Morning. A lot of our small dry-food customers (tea, flour, snacks) still close standing bags by hand, and the powder falls out when they lay them down. I want us to build a floor-standing vertical continuous band sealer: the filled bag rides upright on a conveyor belt while its mouth is heat-sealed and a date goes on the seam. Plan on 600 a year. Parts and labour should stay near 2,000 euros.

Bags weigh up to 5 kg, are up to 400 mm wide and 200 thick, with 15 kg on the belt at once. They need 15 a minute at 600 mm spacing. The seam can sit anywhere from 100 to 600 mm above the belt, and one person changes that two or three times a shift, without tools and with no more than 60 N of hand force. Seam at least 8 mm wide, with up to 20 mm of bag above it. The two walls together are about 0.2 mm, but gusset folds reach 0.7. Foot and mouth of the bag must keep pace within 4%, or it leans. Ready to seal and print 15 minutes after switching on.

The rooms are dry and wiped down daily, not hosed. Supply is 220 V single-phase from a 10 A socket. It has to roll through an 800 mm door: at most 1,750 long, 750 deep and 1,500 high, and under 170 kg. Fingers must not reach a nip or a hot part while it runs (ISO 13857). We're a sheet-metal and machining shop. There is money for a few small moulds, none for press tools or die-casting dies, and the fitters work with hand tools.

**Design reasoning**

**What the bags ask for**

Fifteen bags a minute at 600 mm is 9 m/min. The mouth is held and heated while the foot carries up to 5 kg, so two conveying systems must run together over about 0.9 m. The other load cases are a person leaning on the loading end (I take 500 N) and a hand forcing the height adjustment against its stop.

**1. Move the head, not the belt**

The belt stays 390 mm above the floor and the sealing head rises and falls. The alternative is a fixed head and a rising conveyor. With the head set for a 600 mm seam, the belt would have to climb to 890 mm for a 100 mm one, taking motor, table and 15 kg of product along. The price is that the operator works low on small bags.

**2. Two screws and one crank**

The head hangs in front of two columns, which stand 670 mm apart and behind the belt, so bags pass in front of them. Each column is a 52 x 104 mm lipped channel in 3 mm stainless 304, open inward, with a Tr20x4 screw inside. A chain links the screws.

- Lead angle is 4 degrees (4 / (π x 18)). With friction of 0.12 the screws hold the head without a brake.
- Even a 100 kg head needs only 981 N x 1.77 mm / 96 mm = 18 N at the crank, before the friction of slides, bearings and chain.

A powered lift would add a motor, its control and limit switches. For two or three changes a shift, the cost aim rules it out. The crank takes 155 turns for the full 620 mm.

**3. One motor for foot and mouth**

A second motor in the head would save a shaft. But the mouth is held for about 880 mm, and a 4% speed error there leans the bag by 35 mm, so both motors would need matched speed control. Instead one 250 W, 70 rpm gear motor drives the belt by chain and the head through mitre gears and a vertical hexagon shaft. The shaft slides through the head's drive sleeve at any height.

- Belt: 70 rpm on a 52 mm roller with a 2 mm belt gives 198 mm/s.
- Bands: 36:44 teeth give 57.3 rpm on 64.4 mm wheels, or 194 mm/s.

A brass pin in the universal joint protects the head if a bag jams. Its two 2.1 mm necks, 5 mm from the axis, shear at about 2 x 3.46 x 230 x 5 = 8 N m.

**4. Holding the mouth through heat and cold**

Two feed belts, squeezed together by 0.3 mm, take the mouth in. Two PTFE glass bands, 15 x 0.2 mm, then carry it between brass blocks with a land 10 mm high. The heating blocks are 180 mm long, 170 of it flat on the band, so the film gets 0.88 s at full speed. The cooling blocks are 144 mm long, with a fan above them.

- Brass conducts well and machines quickly.
- The front blocks are sprung and open by 2.5 mm, so a 0.7 mm fold passes. The wheels leave 1.2 mm between the bands.
- Screws 120 mm apart in hot brass move about 0.7 mm (120 x 20e-6 x 280 K). One end of the rear heating block therefore slides in a slot, and the front block's pins run in slotted sleeves.
- Silicone lagging drives the bands, because PTFE slips on bare steel.

**5. A date that is hot when it is needed**

Print type on a constantly turning wheel can't follow irregular bags. A clutch-brake turns the wheel once for each bag and parks the type in a heated aluminium shroud. Half a turn takes 0.52 s, about 100 mm of bag travel, so the bag sensor stands 99 mm before the coder. A knurled roller also embosses the seam.

**6. Fingers out, bags in**

The guards leave the bag a 4 mm slot, flared at the entry. The feed bracket's slot is 6 mm wide and over 100 mm from the bands' nip. Guards come off only with a tool. The coder's hatch has a thumb screw, so its tongue holds an interlock switch that stops motor, clutch and coder heaters when it is removed.

**7. Belt, table and base**

A 250 mm belt takes 200 mm bags with margin. The drive roller is in two halves with the chain between them, so the belt is pulled evenly. Two 8 x 18 mm bars carry the table: 500 N x 261 mm over their 810 mm³ is about 161 N/mm². A lean on one edge could bring one bar to 322, and 304 yields at 210, so the folded table's share has to be worked out or the bars made deeper. Four braked castors rated 75 kg each see about 41 kg on average with a loaded belt. But 500 N at the table's end adds about 96 kg to the nearer two, 68 of it to the front one, which then sees about 110: missed, so stronger castors are needed.

**Making it at 600 a year**

- Columns, bed, housing, guards: laser-cut and folded. Holes beside bends are drilled afterwards.
- Mounting plate: 8 mm steel, laser-cut, then seats and slideways machined in one set-up, so that the gear centres agree.
- Bearing seats: sand-cast iron, turned from both ends.
- Shafts, studs, rollers: turned from bar or tube. Gears: hobbed in module 1.5 throughout.
- Blocks, sliding seats, type shroud, ink holder: milled.
- Lagging and tyres: silicone cured on their hubs in small moulds. The panel frame is the one injection moulding.
- Bought: motor, clutch, fan, heaters, controller, bearings, chains, belts, bands, castors, crank.

**Assembly**

1. Weld the base; bolt on castors and columns.
2. Lower each carriage with its screw into its column; fit chain, beam and crank.
3. Build the conveyor with rollers, bevel unit and motor, and set it on its arms.
4. Build gears, blocks, wheels, coder and electrics on the plate; fit bands before belts.
5. Bolt the plate to the carriages, add the housing and connect it through the roof windows.
6. Drop in the vertical shaft, pin it and close the lid.
7. Fit feed guide, guards, table and rail; test earthing, stop and tracking.

**Check against the brief**

- Seam height 100 to 600 mm: met, 80 to 700. The bag rail must go down before the head reaches its lowest position.
- Hand force 60 N: met by calculation. The weight takes about 18 N, and four slide blocks pressed with 600 N each add about 11 N at a friction of 0.25; bearings and chain come on top. 155 turns is slow. Forced against the stop, the collar's 5 mm pin takes about 7 kN; a slotted spring pin of that size (ISO 8752) holds 17.5 kN in double shear, and the screw's 15.5 mm core sees about 37 N/mm² of pull.
- Rate: met, 11.6 m/min against 9. Seal strength at that speed is to be tested.
- Bag load, width and thickness: met. At a friction of 0.4, 15 kg drags with 59 N, or 1.6 N m of the motor's 20. Bags 400 wide leave gaps of 200. The belt is 250 wide and the rail moves back to 114 mm from the seal line, where half a bag needs 100.
- Seam 8 mm: met, 10. Bag above it 20 mm: met, 25.
- Folds of 0.7 mm: met at the wheels and blocks.
- Foot and mouth within 4%: to be tested. The bands lag the belt by 2.1%, but the feed belts' speed depends on how deep their cords lie.
- Ready in 15 minutes: to be tested. The type is the slow part, at an estimated 9 minutes to 120 °C.
- Supply: met, 8.2 A of 10.
- Length and height: met, 1,575 and 1,358 mm with the crank, against 1,750 and 1,500.
- Depth 750 mm: met with the head up, about 640 with castor pedals turned out. With the head low the motor cable's loop bellies out behind; that is to be tested.
- Mass: about 150 kg estimated, to be weighed.
- Finger safety: missed at the vertical shaft; the other guards are to be tested with a probe. The shaft and its joint turn uncovered behind the belt, and the shaft also stands out above the head when that is low, by up to 617 mm. They could catch a sleeve, and the model still lacks a guard for them: before release, telescopic covers must enclose them below and above the head, over the whole lift. Their design has to be worked out. The lower cover must close from 716 to 96 mm and stay within 29 mm of the shaft's axis, where the bag rail passes when it is fully back. The upper one needs a holder above the shaft, since the raised head's lid stands 3 mm higher than the shaft's end; under the brief's 1,500 mm that leaves 225 mm for the holder and the closed cover. The shear pin and the service lid must stay within reach.
- Daily wiping: base, columns, bed and housing are stainless. The blackened screws and belt tensioners outside miss it: they need a film of oil, which wiping takes off, so they must change to stainless.
- Cost: not costed. One motor, a hand crank, folded sheet and bought drive parts serve it; the high part count works against it. Parts and labour have to be added up against the 2,000 euros before release.

design.py (build123d, millimetres) builds the pieces and their assembly, and ends with product, the parts list, where each made piece names the folder of its shop programs. Its other words: bodies: what moves as one, the first standing still; joins: how the copies of a body hold; joints: a tree, each at 0 in the pose drawn; stops: copies that meet at the end of a range; couples: gears, screws, belts and cables; followers: pushed along until they touch; springs: their two ends; order: each copy with the way it comes from, and how far; show: about six seconds of the product at work; carries: the load of its use; yearly: how many are made in a year; spec: the ratings, loads, sizes and flows of such a product; drives: what moves each axis; tools: tool points with their payload; harnesses: wires and cables with their ends, holds and runs, cut to length. Part 1 of 11:

FILE: design.py
"""Floor-standing vertical continuous band sealer. Bags run from +x to -x; the operator stands at -y."""

import math

from build123d import *


# ---------------------------------------------------------------- sizes

# Fits, edges and standards
SIDES = (-1, 1)
SLIP = 0.02  # comes off a shaft or spigot that is pushed in by hand
TIGHT = 0.03  # added to one that is pressed in
PLAY = 0.1  # added to a drilled hole that slides on its bar
GAP = 0.2  # between faces that pass each other
EDGE = 0.5  # chamfer of a turned end
RELIEF = 0.5  # between a bend and the flange beside it
CORNER_R = 3  # of plates cut by laser
K6, M7, LEAD_IN = 0.01, 0.01, 0.4  # a bearing's journal is over its nominal size, its seat under it and chamfered
H7, END_PLAY = 0.02, 0.5  # the seat of a bearing that floats is over its nominal size, and deeper
PITCH = {2.5: 0.45, 3: 0.5, 4: 0.7, 5: 0.8, 6: 1, 8: 1.25}  # ISO 261 coarse threads
CLEAR = {3: 3.4, 4: 4.5, 5: 5.5, 6: 6.6, 8: 9}  # ISO 273 clearance holes
ACROSS_FLATS = {3: 5.5, 4: 7, 5: 8, 6: 10, 8: 13}
NUT_H = {3: 2.4, 4: 3.2, 5: 4.7, 6: 5.2, 8: 6.8}  # ISO 4032
THIN_NUT_H = {4: 2, 5: 2.5}  # ISO 4035
WASHERS = {3: (7, 3.2, 0.5), 4: (9, 4.3, 0.8), 5: (10, 5.3, 1), 6: (12, 6.4, 1.6), 8: (16, 8.4, 1.6)}  # ISO 7089: outside, bore, thickness
LARGE_WASHERS = {3: (9, 3.2, 0.8), 4: (12, 4.3, 1), 5: (15, 5.3, 1.2), 6: (18, 6.4, 1.6)}  # ISO 7093
LOCK_WASHER_T, TOOTHED_T, SHIM_T = 1.2, 0.5, 1  # DIN 127, DIN 6798, DIN 988
CLINCH = {3: (4.2, 6.3, 1.5), 4: (5.4, 7.9, 2), 5: (6.4, 8.7, 2)}  # self-clinching nuts: shank, body and height
COUNTERSINK = 6.72  # ISO 10642, M3
KEY_DEPTH = {3: (1.8, 1.4), 4: (2.5, 1.8), 5: (3, 2.3)}  # DIN 6885: in the shaft, in the hub
SHORT_KEY_L, KEY_L = 12, 16
BEARINGS = {  # ISO 15: bore, outside, width
    606: (6, 17, 6), 6001: (12, 28, 8), 6002: (15, 32, 9), 6004: (20, 42, 12), 6201: (12, 32, 10), 6900: (10, 22, 6),
}
WIDTH = {number: sizes[2] for number, sizes in BEARINGS.items()}
AXLE_D, SHOULDER_D, RING_FACE_D = 12, 16, 18  # in a 6001 or 6201; a shaft's shoulder and a hub's face that touch its inner ring only
JOURNAL, SEAT_BORE = AXLE_D + K6, 26  # the free bore behind a 32 mm seat
CHAIN_PITCH, CHAIN_ROLLER, CHAIN_PLATE, SPROCKET_TEETH = 9.525, 6.35, 8.2, 13  # ISO 606 06B-1
CHAIN_WIDTHS, CHAIN_OUTER_PLATE = (5.72, 8.53, 10.7), 7.4  # between the inner plates, over them, and over the outer plates
CHAIN_PIN, CHAIN_JOINER, CHAIN_CLIP = (3.28, 13.5), 3.3, (6, 0.6)  # the connecting link's pins stand further out on its clip's side
SPROCKET_R = CHAIN_PITCH / 2 / math.sin(math.pi / SPROCKET_TEETH)
SPROCKET_BORE, SPROCKET_HUB, SPROCKET_T, SPROCKET_L, SPROCKET_SCREW = 15, 28, 5.3, 20, 12
SPROCKET_KEY, SPROCKET_KEY_Z, GRUB_L = 5, 7, 6  # its key, from the teeth; the length of set screws in hubs

# Base
BASE_L, BASE_D, BASE_Z, BASE_H = 750, 528, 100, 50
BASE_TOP = BASE_Z + BASE_H
SIDE_W, CROSSBAR_W, CROSSBAR_Y = 80, 50, 233
TUBE_WALL, TUBE_R, CAP_T, NUT_PLATE_W, NUT_PLATE_T = 3, 4.5, 2, 70, 8
NUT_PLATE_INSET, NUT_PLATE_EDGE, VENT_D = 1, 12, 5
SIDE_X = (BASE_L - SIDE_W) / 2
SIDE_L = BASE_D - 2 * CAP_T
CASTOR_Y, CASTOR_HOLES = 222, (51.5, 61.5)  # bolt holes apart, across and along the plate
CASTOR_TRAILS = [118, 270, 143, 150]  # the way each wheel trails, from +x: left front, left rear, right front, right rear

# Columns and beam
COLUMN_X, COLUMN_Y, COLUMN_W, COLUMN_D, COLUMN_LIP, COLUMN_TOP = SIDE_X, 172, 52, 104, 16, 1236
COLUMN_T, COLUMN_R = 3, 4
COLUMN_IN, COLUMN_OUT, COLUMN_FRONT = COLUMN_X - COLUMN_W / 2, COLUMN_X + COLUMN_W / 2, COLUMN_Y - COLUMN_D / 2
COLUMN_ROWS, ROW_START, ROW_PITCH, ROW_COUNT = 60, 234, 50, 10  # holes that set the conveyor's height
FOOT_W, FOOT_L, FOOT_T, FOOT_HOLES = 76, 154, 8, (54, 130)
FOOT_TOP, BOTTOM_BOLT_Z = BASE_TOP + FOOT_T, 169
BEAM_TOP, BEAM_H, BEAM_GAP, BEAM_BOLT_Z = 1260, 61, 1.5, 1221
BEAM_HOLE, BEAM_END_GAP = 17, 0.4
TAB_W, TAB_H, TAB_EDGE, TAB_NOTCH = 86, 44, 12, (40, 28)

# Lift
LIFT_RANGE = (-530, 90)  # seal line 80 to 700 above the belt
LIFT_SPAN = 69.5  # between the screws, in chain pitches
SCREW_X = LIFT_SPAN * CHAIN_PITCH / 2
SCREW_TOP, SCREW_STUB, STUB_Z = 1281, 10, 1267
LIFT_CHAIN_Z, TOP_SEAT = 1246, 11  # the connecting link passes under the beam either way up; depth of the upper bearing's seat
TOP_BLOCK_Z, TOP_BLOCK_H, BOTTOM_BLOCK_H = 1208, 22, 22
END_BLOCK_PLAY, END_BLOCK_R, END_BLOCK_TAPS = 1, 5, 19  # of both blocks
BULGE, BULGE_ROOT, BULGE_CREST, BULGE_R = 3, 40, 24, 10  # their wall round the bearing, in the column's slot
THRUST_H, THRUST_SEAT, BUSH_D = 9, 4, 16  # a 51101 bearing and a bush in the bottom block
TOE_D, TOE_LIFT, THRUST_JOURNAL = 11.96, 2, 3.5  # the screw's end in the bush, clear of the foot plate
SCREW_Z = FOOT_TOP + BOTTOM_BLOCK_H - THRUST_SEAT + THRUST_H
SCREW_D, SCREW_LEAD, SCREW_THREAD = 20, 4, (400, TOP_BLOCK_Z + TOP_BLOCK_H - TOP_SEAT)  # ISO 2904 Tr20x4
WEB_W, WEB_T, WEB_H = 64, 10, 200
WEB_X, WEB_Z = COLUMN_IN - 3, TOP_BLOCK_Z - LIFT_RANGE[1] - WEB_H  # its inner face and lower end
SLIDE_H, SLIDE_R, SLIDE_PLAY, SLIDE_BORE, SLIDE_SLEEVE = 30, 6, 0.4, 23, 10
LIFT_NUT_L, LIFT_NUT_H, LIFT_NUT_AT, GREASE_WAY = 32, 36, 90, 3
WEB_ROWS = (SLIDE_H / 2, LIFT_NUT_AT, WEB_H - SLIDE_H / 2)
WEB_SCREWS, WEB_GRIP, WEB_COUNTERBORE = 44, 21, 11
COLLAR_D, COLLAR_H, COLLAR_PIN = 32, 14, 5  # its pin bears the 7 kN of a hand's full force on the crank
COLLAR_Z = WEB_Z + LIFT_RANGE[0] - COLLAR_H - SCREW_Z  # on the screw
SHOE_L, SHOE_W, SHOE_H, SHOE_RAMP, SHOE_R = 60, 19, 19, (18, 8), 30  # lift chain tensioners
SHOE_X = 255  # one near each sprocket: pushed in 25, the two take up 10 of chain
SHOE_RIB = (3, 5)  # height and thickness of the rib that runs between the chain's inner plates
SHOE_RIB_Z = LIFT_CHAIN_Z - BEAM_TOP + COLUMN_T
SHOE_STUDS, SHOE_STUD_L, SHOE_STUD_Z, SHOE_TAP = 20, 55, -12, 11
CRANK_Z, CRANK_R, CRANK_ARM_TOP, CRANK_BUSH, CRANK_KEY = 1262, 96, 30, 22, 12
CRANK_HUB, CRANK_HUB_TOP, CRANK_NECK = 32, 34, ((25, 6), (32, 9))
CRANK_ARM_W, CRANK_ARM_UNDER = (26, 18), (12, 17)  # at the hub and at the grip
GRIP_FOOT, GRIP_BELLY, GRIP_END, GRIP_PIN = 16, (22.5, 40, 100), (22, 66, 4), (8, 50)  # diameter, height, radius
STUB_KEY = (3, 10)
SCREW_KEYS = [  # shaft, place, width, length
    (SPROCKET_BORE, LIFT_CHAIN_Z - SPROCKET_KEY_Z - SCREW_Z, SPROCKET_KEY, KEY_L),
    (SCREW_STUB, CRANK_Z + CRANK_KEY - SCREW_Z, *STUB_KEY),
]

# Conveyor
SEAL_Y, SEAL_Z = -95, 1000  # the seal line, over the middle of the belt
BED_LEFT, BED_RIGHT, BED_W, BED_TOP, BED_H = -629, 671, 270, 388, 84
BED_T, BED_R = 3, 4
BED_Z, BED_FRONT, BED_REAR = BED_TOP - BED_H, SEAL_Y - BED_W / 2, SEAL_Y + BED_W / 2
BED_INSIDE = BED_W - 2 * BED_T
DECK, BED_BELLY, BED_RISE = (-562, 585), (-517, 565), 24  # ends of the deck and of the lower edge; rise of the tapers
BED_NOSE_RISE, BED_NOSE_R = 22, (8, 22)  # the left end, and its lower and upper corner
BED_TAB_TOP = 10  # the tension tabs' height over the axle
SEAT_SLOT, SEAT_SLOT_OFF = 16, 2  # the drive roller's slots; 6 of each lie under its washer, toward a tight chain
CHAIN_WAY = (123, 23)  # in the deck
BELT_W, BELT_T, ROLLER_D, ROLLER_Z, TAIL_X = 250, 2, 52, 362, 624
TAIL_SLOT, TAIL_SLOT_W, TAKE_UP = (599, 634), 12.3, (-12, 10)
DECK_RISE = BED_TOP - BED_T - ROLLER_Z
DECK_NOSE = round(TAIL_X + TAKE_UP[0] - math.sqrt((ROLLER_D / 2) ** 2 - DECK_RISE**2), 1)  # it runs on up to the tail roller
SNUB_X, SNUB_Z = -58, 330
SNUB_D, SNUB_BODY, SNUB_TAPS, CROWN, CROWN_L = 44, 16, 12, 0.6, 50  # the tail roller's ends taper, so that the belt runs true
SHAFT_X, MIDDLE_Z, MOTOR_Z = -258, 357, 342
MOTOR_SPAN, ROLLER_SPAN = 12.5, 35.5  # from the middle shaft, in chain pitches
MOTOR_X = SHAFT_X + math.sqrt((MOTOR_SPAN * CHAIN_PITCH) ** 2 - (MIDDLE_Z - MOTOR_Z) ** 2)
DRIVE_X = SHAFT_X - math.sqrt((ROLLER_SPAN * CHAIN_PITCH) ** 2 - (MIDDLE_Z - ROLLER_Z) ** 2)
MOTOR_SLOPE = math.degrees(math.atan2(MIDDLE_Z - MOTOR_Z, MOTOR_X - SHAFT_X))  # of each chain, as a turn about +y
ROLLER_SLOPE = math.degrees(math.atan2(ROLLER_Z - MIDDLE_Z, SHAFT_X - DRIVE_X))
MOTOR_CHAIN_Y, ROLLER_CHAIN_Y = 14, SEAL_Y - 5
DRIVE_ROLLER_L, ROLLER_GAP, ROLLER_PIN = 114, 32, 5  # a roller on each side of the chain, so that the belt is pulled evenly
ROLLER_SEAT_D, ROLLER_SEAT_SCREWS = 48, 39
ROLLER_RECESS = (49, 22)  # each roller reaches over its seat, past the belt's edge
MIDDLE_SEAT_CIRCLE, MIDDLE_SEAT_ANGLES = 37, (30, 150, 270)
MIDDLE_SEAT_D, WALL_SEAT_L, WALL_SEAT_TAPS, DRIVE_HOLE = 48, 22, 10, 45
JOURNAL_Y = BED_FRONT + BED_T + WALL_SEAT_L  # the front shoulder of the roller shaft and the middle shaft
EYE_D, EYE_L, STUD_OUT, TAB_OUT, KNOB_NECK = 22, 20, 13, 24, 9  # belt tensioners, from the bed's side
KNOB_D, KNOB_KNURL, KNOB_COLLAR, KNOB_END = 21, (7, 15.5), (12, 4), (18, 17)
KNOB_HOLE, KNOB_GROOVE, KNOB_TAIL, CLIP_GROOVE = 9.2, -BED_T - 0.3, 2.5, (7, 1)  # for a DIN 6799 clip
TENSION_STUD_L, SPACER_BORE = 55, 12.5
ARM_W, ARM_FRONT, ARM_NOSE = 50, -228, 40
NOSE_LINE = [(CAP_T + ARM_NOSE, -ARM_W / 2), (CAP_T, ARM_NOSE - ARM_W / 2), (CAP_T, ARM_W / 2)]  # the arm's front end, in y and z
SADDLE_T, SADDLE_R, SADDLE_W, SADDLE_H = 4, 5, 55, 110
STRAP_W, STRAP_T, STRAP_HOLES, ARM_SLEEVE = 50, 8, 150, 14
SADDLE_Z = ROW_START + 1.5 * ROW_PITCH
TABLE_X, TABLE_L, TABLE_TOP, TABLE_H, TABLE_T = 537, 388, 395, 20, 2
TABLE_SCREWS, TABLE_SCREW_Z, TABLE_SCREW_M, TABLE_NOSE = (594, 627, 660), 380, 3, (7, 10)
# Two bars welded to the bed's walls carry the table: 500 N on its end bends them by 160 N/mm2 without the table's help
BEARER_X, BEARER_L, BEARER_W, BEARER_H = 547, 372, 8, TABLE_H - TABLE_T
TABLE_W = BED_W + 2 * (BEARER_W + TABLE_T)
MOTOR_FRAME, MOTOR_CIRCLE, MOTOR_HEAD_L = 104, 120, 72  # 104 mm gear head: four M8 on a circle of 120
STATOR_D, STATOR_END, FINS, COWL_D, MOTOR_L = 102, 160, 24, 106, 215
MOTOR_BOSS, MOTOR_SHAFT_IN, MOTOR_SHAFT_OUT = (40, 6), 20, 4  # its shaft reaches this far into the gear head, and past the chain
TERMINAL_BOX, MOTOR_GLAND = (52, 38, 70, 100), (0, -70)  # width, height, length and middle of the motor's box; its cable's place
MOTOR_GLAND_D, MOTOR_GLAND_L = 15, 14
MOTOR_PLATE_L, MOTOR_PLATE_T, MOTOR_PLATE_HOLES, MOTOR_TAKE_UP = 168, 10, (138, 62), 6
MOTOR_EAR_W, MOTOR_PLATE_WAIST = 23, 136  # between its ears it clears the snub roller's screw
MOTOR_STUD_L, MOTOR_SLOT = 20, 10  # welded outside the bed, so that nothing stands near the belt's edge
PLATE_BOND, MOTOR_BOND, BOND_TAP = (61, 0, MOTOR_PLATE_T), (MOTOR_FRAME / 2, 0, 45), 9  # earth screws
CASE_W, CASE_D, CASE_BELOW, CASE_ABOVE = 60, 56, 26, 37  # bevel case, from the middle shaft
CASE_HOLES, CASE_TAPS, CAP_HOLES, CAP_TAPS = (44, 32), 11, (44, 42), 10
CASE_BORE, CASE_SUMP, CASE_THROAT, CASE_NIPPLE_Z = 34, 18, 30, 12
CASE_R, CAP_FLANGE, CAP_H, STUB_BODY = 7, 8, 17, 29
CAP_COLLAR, CAP_COLLAR_R, CAP_BOSS, CAP_BOSS_R = 48, 2, 38, 3
MITRE_TEETH, MITRE_BORE, MITRE_BACK, MITRE_PIN, CROSS_PIN = 18, 10, 26, 21, 3  # back and cross pin from the apex
MITRE_SEAT, CAP_BORE = 15, 24
JOINT_Z, JOINT_L, JOINT_D, JOINT_SOCKET, JOINT_CROSS = 462, 62, 18, 12, 21
SHEAR_NECK, SHEAR_NECK_W = 2.1, 1  # two necks in brass break at 8 N m; the head runs on 2
SHEAR_HEAD, SHEAR_TAIL, SHEAR_GROOVE = (5, 1), 2, (2.3, 0.7)  # a push fit, kept by its head and a DIN 6799 clip
HEX_AF, HEX_TIP, HEX_CHAMFER, SHAFT_TOP = 12, 11, 2, 1272

# Bag rail
RAIL_X, RAIL_Y, RAIL_Z, RAIL_D = 66, -18, 452, 20
RAIL_WALL = 3
RAIL_STRAIGHT, RAIL_LEG, RAIL_FLARE, RAIL_BEND, RAIL_TILT = 1088, 177, 20, 120, 8
PLUG_H, PLUG_R, PLUG_SPIGOT = 3, 2, 5
POST_X, POST_Y, POST_D, POST_L, POST_TOP = 385, 54, 12, 312, 518
STEM_X, STEM_L, STEM_DROP, STEM_SCREW_L = 402, 150, 6, 8
PAD_L, PAD_H, PAD_T, PAD_R = 58, 26, 4, 2
CLAMP_W, CLAMP_HEEL = 22, 12
HOLDER_Z, HOLDER_W, HOLDER_D, HOLDER_H = 346, 45, 30, 80  # high enough that the rail's overhang doesn't cock the posts
HOLDER_SCREWS, HOLDER_TAPS, POST_KNOB_STUD = 30, 16, 16

# Head, outside
HEAD_L, HEAD_FRONT, HEAD_REAR, HEAD_TOP, PLATE_TOP = 835, -187, 117, 1185, 1045
PLATE_T, PLATE_INSET, HOUSING_T, HOUSING_LIP, LID_T = 8, 2, 2, 18, 2
ROOF_TOP = HEAD_TOP - LID_T
PLATE_Z, HEAD_Y, HEAD_D, HOUSING_H = PLATE_TOP - PLATE_T, (HEAD_FRONT + HEAD_REAR) / 2, HEAD_REAR - HEAD_FRONT, ROOF_TOP - PLATE_TOP
HOUSING_SCREWS = [  # the first stands clear of the ink holder
    (x, y) for left, y in ((-400, HEAD_FRONT + 12), (-345, HEAD_REAR - 12)) for x in (left, -125, 125, 345)
]
ROOF_SHAFT_HOLE, PLATE_SHAFT_HOLE, CUT_PLAY = 18, 24, 1
LID_ENDS, WINDOW_R = (HEAD_FRONT + 4, HEAD_REAR - 4), 8  # the service lid covers the whole flat of the roof
LID_SCREWS = [(x, -167) for x in (-402, -134, 158, 402)] + [(-402, 60), (-134, 88), (158, 88), (402, 60)]
ROOF_WINDOWS = [  # over the gears and fan, over the board, and over the terminals
    [(-392, -157), (-10, -157), (-10, 78), (-200, 78), (-200, 45), (-392, 45)],
    [(20, -85), (148, -85), (148, 90), (20, 90)],
    [(168, 12), (222, 12), (222, -30), (326, -30), (326, -125), (392, -125), (392, 90), (168, 90)],
]
LIFT_ARM_T, LIFT_ARM_H, LIFT_ARM_FRONT, LIFT_ARM_R = 12, 60, -2, 4
LIFT_ARM_KNEE, LIFT_ARM_TOE = 80, 24  # it tapers from this far before the column's middle to this height
LIFT_ARM_HOLES, LIFT_ARM_BOLTS, LIFT_ARM_TAPS = (36, 24), (12, 52, 90), 14
LIFT_ARM_X, LIFT_ARM_AT = WEB_X - LIFT_ARM_T / 2, 25  # its middle plane; its bolts' middle above the plate
GUARD_Z, GUARD_H, GUARD_D, GUARD_T = 965, 75, 40, 1.5
NOTCH_W, INK_NOTCH_Z = 13, 1033
GUARD_SLOT = 4  # the bag's slot passes no fingertip: ISO 13857 lets a nip lie 2 behind it
GUARD_MOUTH, MOUTH_R = (45, 18), (40, 8)  # the floors' flare that gathers the bag's neck, and the radii at its two ends
CHEVRON_X, CHEVRON_Z, CHEVRON_PITCH, CHEVRONS = -354, 997, 15.3, 47
CHEVRON_W, CHEVRON_H, CHEVRON_SLOT = 11.5, 41, 4
GUARD_POSTS, GUARD_POST_L = [(-407, -160), (407, -160)], PLATE_Z - GUARD_Z - GUARD_T
GUARD_POST_D, GUARD_POST_TAPS = 10, 10
REAR_GUARD_Y, REAR_GUARD_LIP, REAR_GUARD_SCREWS = -15, 17, [(x, -5) for x in (-380, -125, 125, 380)]
PANEL_X, PANEL_Z, PANEL_W, PANEL_H, PANEL_RIM, PANEL_RISE = 249, 1113, 316, 120, 4.5, 5.5
FRAME_R, FRAME_EDGE_R, FRAME_DRAFT, PANEL_R = 4, 1.5, 3, 1.5
PANEL_LEDGE, PANEL_T, PANEL_OPENING = 2, 2, (290, 88)
PANEL_STUDS, PANEL_STUD_HOLE = (295, 100), 5
PANEL_WALL, PANEL_FILLET, CORE_R, CORE_DRAFT = 1.6, 0.4, 2.5, 2
STOP_HOLE, STOP_NOTCH = 22.5, (3.2, 24.1)  # IEC 60947 22 mm device, with its key notch
CONTROLLER_CUT = 68.2  # IEC 61554, for a 72 mm instrument
POT_HOLE, POT_TAB_HOLE = 7.3, 3
PANEL_Y = HEAD_FRONT - PANEL_LEDGE - PANEL_T
STOP_AT, CONTROLLER_AT = (-122, -6), (107, 2)  # on the panel, from its middle
ROCKERS_AT = [(-72 + 39 * k, 23) for k in range(4)]
DIALS_AT = [(-71 + 58 * k, -21) for k in range(3)]
DIALS_SET, DIAL_SWING = [100, 140, -130], 150  # each pointer, anticlockwise from upright; its swing each way
RATING_Y, RATING_Z, RATING_W, RATING_H, RATING_T = 35, 1114, 86, 52, 0.5
STAR_D, STAR_T, STAR_LOBES, STAR_HUB = 33, 11, 5, (15, 10)  # star knobs
FEED_W, FEED_T, FEED_L, FEED_Z, FEED_TOP, FEED_SHELF, FEED_SLOPE = 110, 3, 205, 972, 1129, 995, (20, 60)
FEED_BOLTS = (1060, 1112)
END_BAR_W, END_BAR_TAP = 16, 7.5  # behind them in the housing
END_BAR_AT = (HEAD_L / 2 - HOUSING_T - END_BAR_W / 2, SEAL_Y)
CHEEK_L, CHEEK_CHIN, CHEEK_R = 202, (11, 8), (10, 6)
FEED_LIP_Y, FEED_LIP_Z = 15, 8  # inner and lower edge of the lip that guards each outer pulley
FEED_PULLEY_X, FEED_MOUTH_X, FEED_MOUTH = 489, 595, 27  # the outer pair stands wider, from the seal line
FEED_TAKE_UP, FLOOR_T = (-14, 4), 1.2  # the outer pulleys' slots take belts of 1598 to 1634 on the inside
WEB_SLOT, BAG_TOP = 6, 1030  # the slot in the web passes 25 of bag above the seam, and none that would strike the plate's screws
FLARE_X, FLARE_ANGLE, FENCE_L, FENCE_H, FLOOR_NOSE = 150, 10, 50, 18, 18  # the funnel at the mouth
FLOOR_TAIL = (55, 28)  # the feed floors run on over the guards' flare, and keep fingers from the belts there
LIP_GUIDE_L, LIP_GUIDE_R, LIP_GUIDE_ANGLE, LIP_THROAT = 45, 12, 25, 5  # two vanes lead the bag's open lips into the web's slot

# Sealing train. Offsets are counted from the seal line.
MODULE, STEEL_TEETH, MIDDLE_TEETH, DRIVEN_TEETH, CODER_TEETH, BACKLASH = 1.5, 36, 76, 44, 28, 0.15
GEAR_Z, GEAR_W = 1088, 20
NYLON_BORE, NYLON_SWELL = 36, 0.5  # the nylon gear on its hub; its teeth are set in by what its radius grows
NYLON_FLANGE, NYLON_FLANGE_T, NYLON_CIRCLE = 60, 6, 50  # it is screwed down on the hub's flange
NYLON_SCREWS = [polar(NYLON_CIRCLE / 2, 90 * k) for k in range(4)]
STUD_SPIGOT, STUD_SOCKET = 14, 3  # locates each gear stud in the plate
ROW = MODULE * DRIVEN_TEETH / 2  # offset of the wheels' axles
FILM, BAND_L, BAND_W, BAND_T, SEAM_W = 0.2, 1120, 15, 0.2, 10
NIP = 1.2  # between the bands at the wheels, which don't give: folded film of 0.8 passes
WHEEL_D, WHEEL_Z, WHEEL_H = 2 * ROW - NIP - 2 * BAND_T, 991, 18
TYRE_D, EMBOSS_D, PRINT_WHEEL_D = 2 * ROW - FILM, 67, 62  # the spring presses the knurl 0.4 into the tyre
EMBOSS_X, STATION = -225, 72  # the pressure knob's place; from one pair of wheels to the next
DRIVING_X, PRINT_X = EMBOSS_X + STATION, EMBOSS_X - STATION
IDLER_X = DRIVING_X + round((BAND_L - math.pi * (WHEEL_D + BAND_T)) / 2)
FRONT_Y, REAR_Y = SEAL_Y - ROW, SEAL_Y + ROW
MIDDLE_GEAR = (EMBOSS_X + STATION / 2, REAR_Y + math.sqrt((MODULE * (DRIVEN_TEETH + MIDDLE_TEETH) / 2) ** 2 - (STATION / 2) ** 2))
CODER_GEAR = (EMBOSS_X - STATION / 2, REAR_Y + math.sqrt((MODULE * (DRIVEN_TEETH + CODER_TEETH) / 2) ** 2 - (STATION / 2) ** 2))
SHAFT_Y = MIDDLE_GEAR[1] + math.sqrt((MODULE * (STEEL_TEETH + MIDDLE_TEETH) / 2) ** 2 - (SHAFT_X - MIDDLE_GEAR[0]) ** 2)
SEAT_Z, SEAT_H, SEAT_D, SEAT_FLANGE, SEAT_FLANGE_T, SEAT_HOLES, FLANGE_R = 1015, 60, 40, 52, 6, 40, 6
HUB_Z, WHEEL_KEY_Z, GEAR_KEY_Z = 999, 1007, 1092
SLEEVE_SEAT_D, SLEEVE_SEAT_H, SLEEVE_SEAT_BORE, SLEEVE_FLANGE, SLEEVE_HOLES = 52, 40, 36, 60, 48
SLEEVE_D, SLEEVE_Z, SLEEVE_TOP, HEX_BORE = 20, 1059, 1120, 12.4
SLEEVE_COLLAR, SLEEVE_RELIEF, HEX_LAND = (25, 2), 16, 15  # the bore is relieved at both ends of its hexagon
STEEL_HUB, STEEL_SCREW_Z, GEAR_HUB, HUB_STEP = 36, 26, 26, 2
CLUTCH_H, CLUTCH_POST, CLUTCH_CIRCLE = 40, (-345, -128), 36
CLUTCH_BOLTS = [polar(CLUTCH_CIRCLE / 2, 120 * k) for k in range(3)]
VANE_Z, VANE_D, VANE_T, VANE_NOTCH = GEAR_Z + GEAR_W + CLUTCH_H, 76, 2, (9, 6)  # parks the print wheel
FORK_L, FORK_W, FORK_T, FORK_SLOT, FORK_EARS, FORK_HOLES, FORK_REACH = 22, 13, 7, (9, 5), 26, 19, 14  # its slot sensor
FORK_X = PRINT_X - VANE_D / 2 + FORK_SLOT[0] - 2 - FORK_REACH  # the sensor's screws
PARK_X, PARK_W, PARK_T, PARK_FOOT, PARK_SCREWS = -372, 26, 2, 19, (14, 12)  # its bracket
PARK_Y = FRONT_Y - FORK_T / 2
PARK_TEETH = -11  # the type waits at the front, freshly inked, in the heated shroud and half a turn from the bag
PARK_HOLES = [(PARK_X + s * PARK_SCREWS[0] / 2, PARK_Y - PARK_SCREWS[1]) for s in SIDES]
V_WIDE, V_DEEP, V_ANGLE, GUIDE_BELT_Z, FEED_BELT_Z = 6, 4, 40, 986, 978  # 6 x 4 V belts
PULLEY_R, PULLEY_H, EXIT_X = 16, 8, -395  # the radius is over the belt's back
EXIT_TAKE_UP = (-4, 10)  # paths of 624 to 596 on the inside: the elastic guide belts of 600 are stretched 2.6% as drawn
BELT_WAY = 5  # between the rims of each pair of wheels: a belt is rolled out of its groove and down through it by hand
BELT_BITE = 0.3  # the two belts' backs are squeezed together by this much at each pair of wheels, about 25 N
PULLEY_ROW, BELT_R = PULLEY_R - BELT_BITE / 2, ROW + BELT_BITE / 2
PULLEY_D, SHEAVE_D = 2 * PULLEY_ROW - BELT_WAY, 2 * ROW - BELT_WAY
CARRY_X, CARRY_SET = 392, 2  # a pair of pulleys squeezes the feed belts midway to the blocks; their slots set the bite
CARRIERS = [(CARRY_X, SEAL_Y + s * PULLEY_ROW) for s in SIDES]
EXITS = [(EXIT_X, SEAL_Y + s * PULLEY_ROW) for s in SIDES]
STUD_SLOTS = [  # for square-necked bolts: the exit pulleys slide to tension the guide belts
    *[(x + sum(EXIT_TAKE_UP) / 2, y, EXIT_TAKE_UP[1] - EXIT_TAKE_UP[0] + 2 * CLEAR[6], CLEAR[6], 0) for x, y in EXITS],
    *[(x, y, CARRY_SET + 2 * CLEAR[6], CLEAR[6], 90) for x, y in CARRIERS],
]
STUD_BARS, STUD_TAPS = {"gear": 25, "wheel": 20, "pinch": 16, "exit": 12}, (10, 8)
STUD_STEP, SEAT_LEDGE = 1, 2  # behind a bearing's inner and outer ring
STUD_NECK = 3  # a hexagon stud is round where it enters its pulley
WHEEL_BORE, WHEEL_KEY, SHAFT_TAPS = AXLE_D, 4, 10
SHAFT_SHORT = 0.5  # the shafts end short of the hubs, so that the end screws clamp
DISHES = {"driving": 48, "silicone": 44, "print": 35}  # round the end screws
DRIVING_RIM, IDLER_CROWN, TYRE_BORE = 4.5, 0.3, 54
LAGGING_BORE = 60  # silicone on the driving wheels pulls each band with 13 N (8 at least), against 5.5 of drag in the blocks
TYPE_FLOOR, TYPE_L, TYPE_BITE = 19, 30, 0.2
PRINT_BOSS, TYPE_BACK = 42, 12  # the ring under the print wheel, and where the wall behind the type ends
TYPE_PINS, TYPE_PIN = [(-23, s * 10) for s in SIDES], (3, 10)  # the type holder pulls off them downward
TYPE_GRIP, TYPE_TAP, MAGNET_D = -25, 8, 8  # the thread for its handle
PRINT_HUB_D, PRINT_FLANGE, PRINT_FLANGE_T = 20, 34, 3
PRINT_WEB = HUB_Z - SEAL_Z + PRINT_FLANGE_T
PRINT_SCREWS = [polar(13.5, 60 + 120 * k) for k in range(3)]
# The shroud (58 J/K, 40 W) passes 0.21 W/K to wheel and type (58 J/K), which lose 0.08 W/K on their insulating hub:
# the type passes 120 C in 9 minutes and settles at 150 C, from where the ink heat knob turns it down
SHROUD_HEAT = 210  # its thermostat opens here
SHROUD_X, SHROUD_Y, SHROUD_LOW, SHROUD_TOP, SHROUD_GAP, SHROUD_HUG = (-17, 24), (-44, -31), -8, 13, 0.4, 34
ROOF_D, ROOF_BORE, ROOF_FLAT, ROOF_R = 62, 24, 28, 9  # the shroud's roof over the wheel
SHROUD_ROW, SHROUD_SCREWS, SHROUD_TAP, SHROUD_HEATER_Z, SHROUD_STAT_Z = -39, 22, 8.8, -3, 7
SHROUD_MOUNTS = [(PRINT_X + s * SHROUD_SCREWS / 2, FRONT_Y + SHROUD_ROW) for s in SIDES]
HATCH_X, HATCH_FRONT, HATCH_SCREW = (-364, -270), -184, (-294, -177)  # under the coder
TYPE_WAY_AT, TYPE_WAY, INK_WAY = (-296, -154), (37, 21), (36, 3)  # its two openings pass the type and the ink roll, and no hand
HATCH_AT, HATCH_TONGUE, HANDLE_L = (-348, -114), (14, 9), 45  # its tongue goes up through a slot and holds a switch shut
SWITCH_BODY, SWITCH_FLANGE, SWITCH_PLUNGER = (14, 12, 24), (33, 12, 2), 6
TYPE_R = 2 * ROW - TYRE_D / 2 + TYPE_BITE  # the type presses the thinnest film into the backing tyre
PULLEY_BORE, KEEPER_REACH, KEEPER_W, KEEPER_T = 14, 14, 28, 3
SLIDEWAY_W, SLIDEWAY_T = 30, 7.5  # the plate is milled to this thickness where a keeper slides
FEED_STUD_AF, FEED_STUD_HEX, FEED_STUD_NECK, FEED_STUD_THREAD = 13, 9, 9, 13
LEAF_T, LEAF_PAD, LEAF_SCREWS, HEAD_POCKET = 2, (10, 1), 18, (12, 3.5)  # the leaf under each idler's seat that carries its stud
TRACK_X, TRACK_POCKET = 40, 11  # the tracking screw stands outside the wheel's rim; a turn each way tilts the idler 0.5 degrees
IDLER_HOLES, IDLER_HOLE_D, IDLER_CIRCLE = 6, 10, 44
BLOCK_FACE, BLOCK_T, BLOCK_H, BLOCK_BORES, BLOCK_TAPS = FILM / 2 + BAND_T, 28, 22, 10, 8.3
HEAT_X, HEAT_L, HEAT_STUDS, COOL_X, COOL_L, COOL_STUDS = 166, 180, 120, -38, 144, 90
HEATER_D, HEATER_L, HEATER_INSET, HEATER_PLAY, HEATER_SCREW = 12, 180, 4, 0.04, 72  # the cold lead end stands out of the block
PROBE_AT, PROBE_TAP, CUTOUT_AT, CUTOUT_TAP = (30, 21), 11, (-30, 19), 7
BLOCK_BOND, BLOCK_EARTH = (42, 21), (208, -133)  # earth screws in the floating block, and under the plate
REAR_BOND, REAR_EARTH = (-42, 21), (124, -57)  # likewise for the rear block
PINCH_X, PINCH_D, PINCH_H = 55, 30, 14
PINCH_ROW = BLOCK_FACE + PINCH_D / 2  # set to the film by the play of the studs' screws in their holes
HOLD_GAP, HOLD_T, HOLD_ENDS, HOLD_Z, HOLD_FOOT, HOLD_SCREWS = 20, 3, (-112, 258), 985, 21, (-102, 80, 245)
HOLD_ROW = BLOCK_FACE + BLOCK_T + HOLD_GAP
HOLD_SCREW_ROW, BLOCK_LIFT, BLOCK_SPACER_D, INSULATOR_T = 14, 2.5, 10, 4
LATCH_L, LATCH_W, LATCH_T, LATCH_RAMP, RAMP_OFF = 28, 10, 5, 1.2, 9.5
LATCH_TAB, LATCH_TAB_ANGLE, LATCH_PIN, LATCH_PIN_AT = (30, 6, 2.5), 30, (3, 12), (-9, 6.5)  # its finger tab and its stop
AIR_HOLES, AIR_HOLE, AIR_PITCH, AIR_OFF = 6, 13, 21, 4  # in the cooling blocks
SINK_L, SINK_H, SINK_D, SINK_LOW, SINK_HOLE = 120, 60, 16, -27, 6.2  # finned sinks on their backs
FIN_T, FIN_PITCH, FIN_CLEAR = 1.5, 5.5, 8.75
BLOCK_LAND, LAND_LEAD, BLOCK_NOSE = 1, 5, (10, 5)
LATCH_BORE, GUIDE_D, GUIDE_COLLAR, GUIDE_COLLAR_T = 5.2, 9, 12, 3.5
GUIDE_PIN_D, GUIDE_SHANK, GUIDE_THREADS, GUIDE_RELIEF = 6, 25, (7, 8), (3.8, 1.2)  # M5 into the block and for the gap nuts
GUIDE_SLOT = (7, 6.1)  # a heating block's pins move 0.7 apart as it warms
FLOAT_D, FLOAT_NECK, FLOAT_SLOT = 12, 7.5, (11, 7.7)  # the rear block grows the same way, on a spacer that slides in a slot
BLOCK_WASHER, DISC_SPRING = (15, 5.3, 2), (11, 5.3, 1.35)  # DIN 7349; DIN 6796, at its fitted height
MOUNT_L = HOLD_GAP - INSULATOR_T  # of the blocks' springs and spacers
BLOCKS = {"heating": (HEAT_X, HEAT_STUDS), "cooling": (COOL_X, COOL_STUDS)}
BLOCK_STUDS = [x + s * span / 2 for x, span in BLOCKS.values() for s in (-1, 1)]
LATCH_PINS = [(x + LATCH_PIN_AT[0], LATCH_PIN_AT[1]) for x, _ in BLOCKS.values()]
SLIDER_W, SLIDER_H, TONGUE_L, TONGUE_W = 28, 18, 30, 14
IDLER_TRAVEL, IDLER_SEAT_TAPS = (-6, 8), 9  # the travel keeps bands of 1109 to 1137 taut
SLIDER_ENDS, IDLER_SEAT_ENDS = (25, 11), (35, 48)  # tail and nose from the axle: tail and keeper keep it from cocking
TONGUE_OFF, KEEPER_BACK = SLIDER_ENDS[1] - TONGUE_L / 2, -6  # an idler's keeper is screwed on behind the axle
LEAF_HOLES = [(LEAF_PAD[0] / 2 - IDLER_SEAT_ENDS[0], s * LEAF_SCREWS / 2) for s in SIDES]
SLIDER_Z, SPRING_Z, SPRING_D, SPRING_POCKET, SPRING_SEAT = PLATE_Z - SLIDER_H, 1026, 9, 10, 8
SLIDERS = {  # place, the way its spring pushes, the room that its slot leaves against and along that way, and the keeper's offset
    "front idler seat": (IDLER_X, FRONT_Y, 0, IDLER_TRAVEL, KEEPER_BACK),
    "rear idler seat": (IDLER_X, REAR_Y, 0, IDLER_TRAVEL, KEEPER_BACK),
    "pinch seat": (PINCH_X, SEAL_Y - PINCH_ROW, 90, (-7.5, 0.5), 0),
    "embossing seat": (EMBOSS_X, FRONT_Y, 90, (-6, 2), 0),
}
KEEPER_WAYS = (0, 0, -90, 90)  # the pinch seat's keeper is turned round, away from the rear roller's screw
IDLER_SPRING_L, EMBOSS_SPRING_L, INK_SPRING_L, PINCH_SPRING_L = 41, 28, 15, HOLD_ROW - PINCH_ROW - SPRING_SEAT  # fitted
COILS = {  # outside diameter, wire, active coils, free and fitted length
    "Idler spring": (SPRING_D, 1.2, 22, 62, IDLER_SPRING_L),  # 36 N, and 22 at the end of the slot
    "Tracking spring": (SPRING_D, 1.4, 4, 15.5, TRACK_POCKET + LEAF_PAD[1]),  # 75 N
    "Pinch spring": (SPRING_D, 1.1, 9, 32, PINCH_SPRING_L),  # 20 N
    "Embossing spring": (SPRING_D, 1.5, 8, 32, EMBOSS_SPRING_L),  # 60 N, and up to 135 by its knob
    "Ink spring": (SPRING_D, 0.8, 7, 21, INK_SPRING_L),  # 5 N
    "Block spring": (12, 1.1, 5, 22, MOUNT_L),  # 12 N
}
LUG_T, LUG_L, LUG_SCREWS, LUG_POCKET, LUG_Y = 10, 28, 20, 4, -178  # spring stops and knob brackets
CUP_D, CUP_T, CUP_SOCKET, CUP_PEG = 12, 3, (8.2, 3), (5.5, 4)
INK_AT, INK_PIVOT = (-338, -154), (-398, -144)  # the roll stands outside the guide belt's loop, and drops past it
INK_REACH, INK_OFF = INK_AT[0] - INK_PIVOT[0], INK_AT[1] - INK_PIVOT[1]
INK_ARM_W, INK_ARM_FLARE, INK_D, INK_H, INK_HEATER_Y = 16, 10, 32, 16, -8
INK_CUP, INK_CUP_TOP, INK_ARM_H, INK_PIVOT_H, INK_NECK = 40, 26, 17.4, 15.8, 5
INK_ARM_R, INK_CUP_R, INK_WELL, INK_HUG, INK_AXLE_TAP, INK_HEATER_SCREW = 7, 4, 35, 2, 13, 12
INK_HEATER_D, INK_HEATER_L, INK_HEATER_OUT, INK_HEATER_Z = 6, 30, 3, 14  # the cold lead end stands out of the bore
INK_HEATER_BORE = INK_HEATER_L - INK_HEATER_OUT + 1
INK_STAT, INK_BOND, STAT_H = (10, 13), (12, 20), 10  # thermostat and earth screw
INK_SCREW_X, INK_SCREW_Z = -374, 1032
INK_SPRING_X, INK_FEED = -378, 0.4  # the ink screw stops this far in, with the holder still 1.5 off the type
INK_BACK_OFF, KNOB_TRAVEL, KNOB_STUD, KNOB_SPACER_D = 1.2, 5, 35, 12  # how far the ink screw goes out and the pressure knob in
KNOB_TIP = FRONT_Y - SPRING_SEAT - EMBOSS_SPRING_L - CUP_T
LUGS = [  # place of each block under the plate, and the way it faces: three spring stops, the pressure bracket, the ink bracket
    *[(IDLER_X - SPRING_SEAT - IDLER_SPRING_L + LUG_POCKET - LUG_T / 2, y, 0) for y in (FRONT_Y, REAR_Y)],
    (INK_SPRING_X, INK_PIVOT[1] + INK_ARM_W / 2 + INK_SPRING_L - 2 * LUG_POCKET + LUG_T / 2, -90),
    (EMBOSS_X, LUG_Y, 90),
    (INK_SCREW_X, LUG_Y, 90),
]
LIMIT_ROOM, LIMIT_Z = 1.2, 7  # the limit screw stands this far off, so that the tyre takes all of the spring's force
LIMIT_Y, LIMIT_TIP, LIMIT_SCREW_L = FRONT_Y + 21, FRONT_Y + 5 + LIMIT_ROOM, 25
LIMIT_L, LIMIT_H, LIMIT_SCREWS, LIMIT_ARCH = 50, 14, 40, 3  # its block bridges the keeper
WHEEL_SEATS = {
    "front driving": (DRIVING_X, FRONT_Y),
    "rear driving": (DRIVING_X, REAR_Y),
    "silicone wheel": (EMBOSS_X, REAR_Y),
    "backing wheel": (PRINT_X, REAR_Y),
    "print wheel": (PRINT_X, FRONT_Y),
}

# Electrics on the plate and the housing's rear wall
FAN_AT, RELAY_AT, STRIPS_AT, SUPPLY_AT, BOARD_AT = (COOL_X, SEAL_Y), (360, 45), [(362, -52), (-39, 8)], (240, 7), (85, 44)
CAPACITOR_AT, EARTHS_AT, WALL_EARTH, LUG_STACK = (-85, 60), [(180, 50), (-95, 10)], (283, 1135), 1.6
GROMMET_D, GROMMET_BORE, SADDLE_RISE, SADDLE_FLOOR, MOUNT_RISE = 10, 6, 6, 1.2, 4.5
LEAD_HOLES = [  # for seal heaters, the cut-out's two leads, thermocouple, ink heater, bag sensor, type heater and hatch switch
    *[(270, SEAL_Y + s * (BLOCK_FACE + BLOCK_BORES)) for s in SIDES],
    *[(HEAT_X + CUTOUT_AT[0] + s * 38, SEAL_Y - BLOCK_FACE - CUTOUT_AT[1]) for s in SIDES],
    (HEAT_X + PROBE_AT[0], SEAL_Y + BLOCK_FACE + PROBE_AT[1]),
    (-388, -161),
    (-325, -27),
    (-250, -157),
    HATCH_AT,
]
INK_EARTH = (-118, -151)  # the ink holder's earth screw on the plate
TIE_SADDLES = [  # on the plate: place, and the way of the wires
    *[(x, SEAL_Y, 0) for x in (140, 225, 310)],
    *[(x, -161, 0) for x in (-330, -185, -40)], (32, -105, 90),
    (-352, -60, 90), (-288, -12, 15), (-160, -3, 0), (-122, 50, 90), (-75, 92, 0), (6, 92, 0),
    (235, -50, 15), (300, -38, 0),
    (332, -108, 0), (298, -83, 0), (162, 40, 90), (162, 78, 90),
]
ROOF_TIES = [
    (205, -5, 70), (135, -105, 70), (235, -85, 0), (165, -45, 120), (275, -125, 0),
    (312, -45, 90), (404, -20, 90), (60, -110, 110), (5, 20, 90),
]
WALL_TIE, PANEL_EARTH, FRONT_EARTH_X = (85, 1078), (-100, 34), 45
GLAND_AT, GLAND_M = (-12, 84), 16
GRILLE_SLOTS, GRILLE_SLOT, GRILLE_PITCH = 8, 8, 14  # under the fan
SENSOR_X, SENSOR_Y, SENSOR_POST = -198, -23, 55  # the bag sensor is as far before the coder as the type has to turn
BOARD_L, BOARD_W, BOARD_T = 130, 96, 1.6
BOARD_HOLES, BOARD_HOLE, STANDOFF_H = (120, 86), 3.2, 10
BOARD_POST = (BOARD_AT[0] - 9, BOARD_AT[1] - BOARD_W / 2 + 3)  # under the screw terminals
BREAKER_X, REAR_WALL_Z, BREAKER_SCREWS = 215, 1115, 100
BREAKER_CLAMPS, DRIVER_HOLE = 77, 9.5  # between its upper and lower terminal screws; the plugged holes before them

BREAKER_RAIL, BRIDGE_SPARE, BRIDGE_FOOT = 71, 8, (9, 7)  # its rail's height, spare length and feet
DIN_RAIL_W, DIN_RAIL_T = 35, 1  # IEC 60715
INLET_X, INLET_Z = 265, 1073
VENTS, VENT_PITCH, VENT_SLOT = 14, 12, (90, 4)

# ---------------------------------------------------------------- sizes of bought units

# Temperature controller
CONTROLLER_W, CONTROLLER_FRONT, CONTROLLER_BODY, CONTROLLER_DEPTH = 72, 8, 67.4, 84

# Circuit breaker
BREAKER_W, BREAKER_H, BREAKER_D, BREAKER_NOSE, BREAKER_SHOULDER = 35.6, 85, 68, 45, 44

# Mains inlet and run capacitor
INLET_CUT_W, INLET_CUT_H = 27.5, 20  # IEC 60320 C14
CAPACITOR_D, CAPACITOR_H = 40, 70

# Castor
CASTOR_D = 75  # wheel diameter
CASTOR_W = 25  # tread width
CASTOR_H = 100  # total height, floor to plate top
CASTOR_PL = 77  # plate length
CASTOR_PW = 67  # plate width
CASTOR_PT = 2.5  # plate thickness
CASTOR_HOLE = 8.2  # bolt hole
CASTOR_OFF = 30  # axle behind the swivel axis
CASTOR_HUB = 32  # hub length, between the fork's legs
CASTOR_AXLE = 8  # axle bolt
CASTOR_T = 2.5  # fork sheet thickness
CASTOR_RACE = 50  # diameter of the swivel bearing
CASTOR_RH = 9  # height of the swivel bearing
PEDAL_X, PEDAL_Z = -CASTOR_OFF - 0.2 * CASTOR_D, 0.99 * CASTOR_D - CASTOR_H + 6  # the brake pedal's rivet in the fork
PEDAL_L, PEDAL_DROP = 45.2, 7.5

# Emergency stop
ESTOP_D = 22  # threaded body in the hole
ESTOP_COLLAR = 29.5  # collar diameter
ESTOP_COLLAR_H = 11  # collar height
ESTOP_HEAD = 40  # mushroom head diameter
ESTOP_HEAD_H = 19  # head height
ESTOP_RISE = 39  # head's top above the panel
ESTOP_TRAVEL = 5  # travel to the latch
ESTOP_PANEL = 2  # panel thickness that it is drawn for
ESTOP_MAX_PANEL = 5  # thickest panel
ESTOP_NUT = 29  # fixing ring diameter
ESTOP_NUT_H = 6  # fixing ring height
ESTOP_DEEP = 47  # depth behind the panel's front
ESTOP_BLOCK_W = 10  # width of one contact block
ESTOP_BLOCK_L = 38  # length of the contact blocks
ESTOP_BLOCKS = 2  # contact blocks side by side
ESTOP_SCREW = 5.5  # head of a terminal screw, turned from behind

# Rocker switch
ROCKER_L = 31  # rim length, in front of the panel
ROCKER_W = 25  # rim width
ROCKER_RIM = 2.2  # rim thickness
ROCKER_CUT_L = 28.5  # cut-out length
ROCKER_CUT_W = 22  # cut-out width
ROCKER_PANEL_MIN = 0.8  # thinnest panel
ROCKER_PANEL_MAX = 3  # thickest panel
ROCKER_DEPTH = 17  # body depth behind the panel's front, without the tabs
ROCKER_TILT = 8  # tilt of the rocker to either side
ROCKER_TAB_W = 6.3  # width of the push-on tabs
ROCKER_TAB_L = 9  # length of the tabs
ROCKER_TABS = [[0, -5.5], [0, 5.5], [10, -5.5], [10, 5.5]]  # tabs' places, x and y

# Potentiometer
POT_D = 16.5  # body diameter
POT_DEPTH = 8.5  # body depth behind the panel
POT_BUSH = 7  # bush thread, major diameter
POT_BUSH_L = 7  # bush length from the panel's back
POT_SHAFT = 6  # shaft diameter
POT_LEN = 20  # shaft's end from the panel's back
POT_FLATS = [[4.5, 10]]  # flat on a D shaft: thickness left, length
POT_NUT = 10  # nut across flats
POT_PANEL = 2  # panel thickness for which the nut is drawn
POT_TAB_Y = 7.8  # locating tab, from the shaft's axis along x
POT_LUG = 5  # lug spacing
POT_REACH = 17.5  # lug ends from the shaft's axis

# Dial knob
DIAL_D, DIAL_SKIRT, DIAL_H, DIAL_GAP = 20, 25, 20, 1  # the gap lies between skirt and panel

# Fan
FAN_S = 120  # side of the square frame
FAN_T = 38  # depth of the frame
FAN_P = 105  # pitch of the four screw holes
FAN_HOLE = 4.3  # screw hole
FAN_FL = 5  # thickness of each of the two flanges
FAN_BORE = 115  # air duct's inner diameter
FAN_HUB = 64  # rotor hub's diameter
FAN_BLADES = 5  # blades
FAN_ARMS = 3  # struts that hold the motor
FAN_ARM = 5  # depth of the struts
FAN_WIRE = 1.7  # lead's outer diameter

# Solid state relay
SSR_L = 60  # length
SSR_W = 45  # width
SSR_H = 23  # height
SSR_BASE = 3  # metal base's thickness
SSR_PITCH = 47.6  # between the two mounting holes
SSR_HOLE = 4.5  # mounting hole, and slot at the other end
SSR_TY = 12.7  # terminals, from the middle line
SSR_M1 = 4  # mains terminal screws, M
SSR_M2 = 3  # control terminal screws, M

# Grease nipple
GREASE_NIPPLE_D = 6  # thread, major diameter
GREASE_NIPPLE_DEEP = 5.5  # length of the thread
GREASE_NIPPLE_AF = 7  # hexagon, across flats
GREASE_NIPPLE_BODY = 3  # height of the hexagon
GREASE_NIPPLE_ANGLE = 0  # the head's lean from the thread's axis
GREASE_NIPPLE_Z = 3  # height at which the head's axis leaves the thread's
GREASE_NIPPLE_OUT = 0  # along the head's axis to its foot
GREASE_NIPPLE_HEAD = 6.5  # diameter of the head's bead, which the coupler grips

# Terminal strip
STRIP_POLES = 6  # poles
STRIP_PITCH = 8  # pitch
STRIP_L = 47  # length
STRIP_SCREWS = 32  # between the outer fixing holes
STRIP_W = 16.5  # width, along the wires
STRIP_H = 13  # height
STRIP_HOLE = 2.7  # fixing hole between poles
STRIP_TUBE = 4.4  # brass tube diameter
STRIP_BORE = 2.8  # wire hole
STRIP_SCREW = 2.5  # clamp screw thread
STRIP_HEAD = 4.0  # clamp screw's head, slotted, held in its shaft
STRIP_SY = 4.2  # screws from the middle, along the wires

# Power supply
SUPPLY_L = 78  # length
SUPPLY_W = 51  # width
SUPPLY_H = 28  # height
SUPPLY_HOLES = [[-27.5, 0], [27.5, 0]]  # threaded holes in the base, x and y
SUPPLY_THREAD = 3  # their thread
SUPPLY_SCREW_IN = 2  # how deep a screw may enter the base
SUPPLY_ENDS = 5  # screw terminals
SUPPLY_PITCH = 7.62  # terminals, centre to centre
SUPPLY_STEP = 14  # length of the terminals' end
SUPPLY_VENTS = [6, 4]  # ventilation holes along and across
SUPPLY_VENT_X = -7.0  # middle of the ventilation holes

# Bag sensor
SENSOR_W = 10.8  # width, z
SENSOR_H = 31  # height, y
SENSOR_D = 20  # depth, x
SENSOR_HX = 14  # holes behind the front face
SENSOR_HY = 25.4  # holes apart upright
SENSOR_POSTS = [(x + s * SENSOR_HY / 2, y) for x, y in ((SENSOR_X, SENSOR_Y), HATCH_AT) for s in SIDES]  # the hatch switch hangs likewise
SENSOR_HOLE = 3.2  # screw hole
SENSOR_PLUG = 8  # plug's thread

# Thrust bearing 51101
THRUST_BORE = 12  # bore of the shaft washer
THRUST_OD = 26  # outside diameter of the housing washer
THRUST_HB = 13  # bore of the housing washer, clear of the shaft
THRUST_R = 0.3  # smallest corner radius of the washers
THRUST_BALL = 4.762  # ball diameter
THRUST_N = 11  # balls

# Shoulder screw
PIVOT_D = 8  # shoulder diameter, h8
PIVOT_L = 16  # shoulder length, +0.25 / 0
PIVOT_M = 6  # thread, major diameter
PIVOT_PITCH = 1  # thread pitch
PIVOT_B = 11  # thread length below the shoulder, neck included
PIVOT_NECK = 4.58  # neck diameter between thread and shoulder
PIVOT_NECKW = 2.6  # neck length, without thread
PIVOT_RELIEF = 2  # grinding relief under the head, where the shoulder doesn't guide
PIVOT_HEAD = 13  # head diameter
PIVOT_K = 5.5  # head height
PIVOT_HEX = 4  # hexagon socket, across flats
PIVOT_SOCKET = 3.3  # socket depth

# Weld stud
WELD_FLANGE = 1.5  # flange diameter, over the thread's
WELD_H = 1  # flange thickness, 0.7 to 1.4
WELD_NECK = 2  # from the sheet to the full thread

# Standoff
STANDOFF_M = 3  # both threads, major diameter
STANDOFF_PITCH = 0.5  # thread pitch
STANDOFF_STUD = 6  # stud length
STANDOFF_AF = 5.5  # width across flats
STANDOFF_DEPTH = 6  # female thread depth

# ---------------------------------------------------------------- sketches and features that many pieces share

UP, DOWN, FRONT, BACK, RIGHT, LEFT = (0, 0, 0), (180, 0, 0), (90, 0, 0), (-90, 0, 0), (0, 90, 0), (0, -90, 0)  # where a piece's z points
STAND, HANG = (Align.CENTER, Align.CENTER, Align.MIN), (Align.CENTER, Align.CENTER, Align.MAX)


def at(x=0, y=0, z=0, way=UP, spin=0):
    return Location((x, y, z), way) * Rot(0, 0, spin)


def corners(across, along, u=0, v=0):
    return [(u + a * across / 2, v + b * along / 2) for a in SIDES for b in SIDES]


def polar(r, angle, u=0, v=0):
    return u + r * math.cos(math.radians(angle)), v + r * math.sin(math.radians(angle))


def outline(points, plane=Plane.XY):
    """A face through corners (u, v) or (u, v, radius)."""
    with BuildSketch(plane) as face:
        Polygon(*[p[:2] for p in points], align=None)
        for p in points:
            if len(p) > 2:
                fillet(face.vertices().sort_by_distance((p[0], p[1], 0))[0], p[2])
    return face.sketch


def turned(steps):
    """Half the section of a turned piece, through (diameter, z)."""
    return outline([(d / 2, *rest) for d, *rest in steps], Plane.XZ)


def shaft_foot(d, z):
    """Steps of a shaft's chamfered lower end."""
    return [(0, z), (round(d) - 2 * EDGE, z), (d, z + EDGE)]


def shaft_tip(d, z):
    return [(d, z - EDGE), (round(d) - 2 * EDGE, z), (0, z)]


def folded(points, t, r, plane):
    """The section of bent sheet: the metal lies left of the line through the points; r is the inside radius."""
    ways = [(Vector(b) - Vector(a)).normalized() for a, b in zip(points, points[1:])]
    near, far = [], []
    for p, a, b in zip(points, ways[:1] + ways, ways + ways[-1:]):
        q = Vector(p) + Vector(-a.Y - b.Y, a.X + b.X) * (t / (1 + a.dot(b)))
        turn = a.cross(b).Z
        radii = ((), ()) if abs(turn) < 1e-6 else ((r + t,), (r,)) if turn > 0 else ((r,), (r + t,))
        near.append((*p, *radii[0]))
        far.append((q.X, q.Y, *radii[1]))
    return outline(near + far[::-1], plane)


def tube_section(w, h, plane):
    with BuildSketch(plane) as section:
        RectangleRounded(w, h, TUBE_R)
        RectangleRounded(w - 2 * TUBE_WALL, h - 2 * TUBE_WALL, TUBE_R - TUBE_WALL, mode=Mode.SUBTRACT)
    return section.sketch
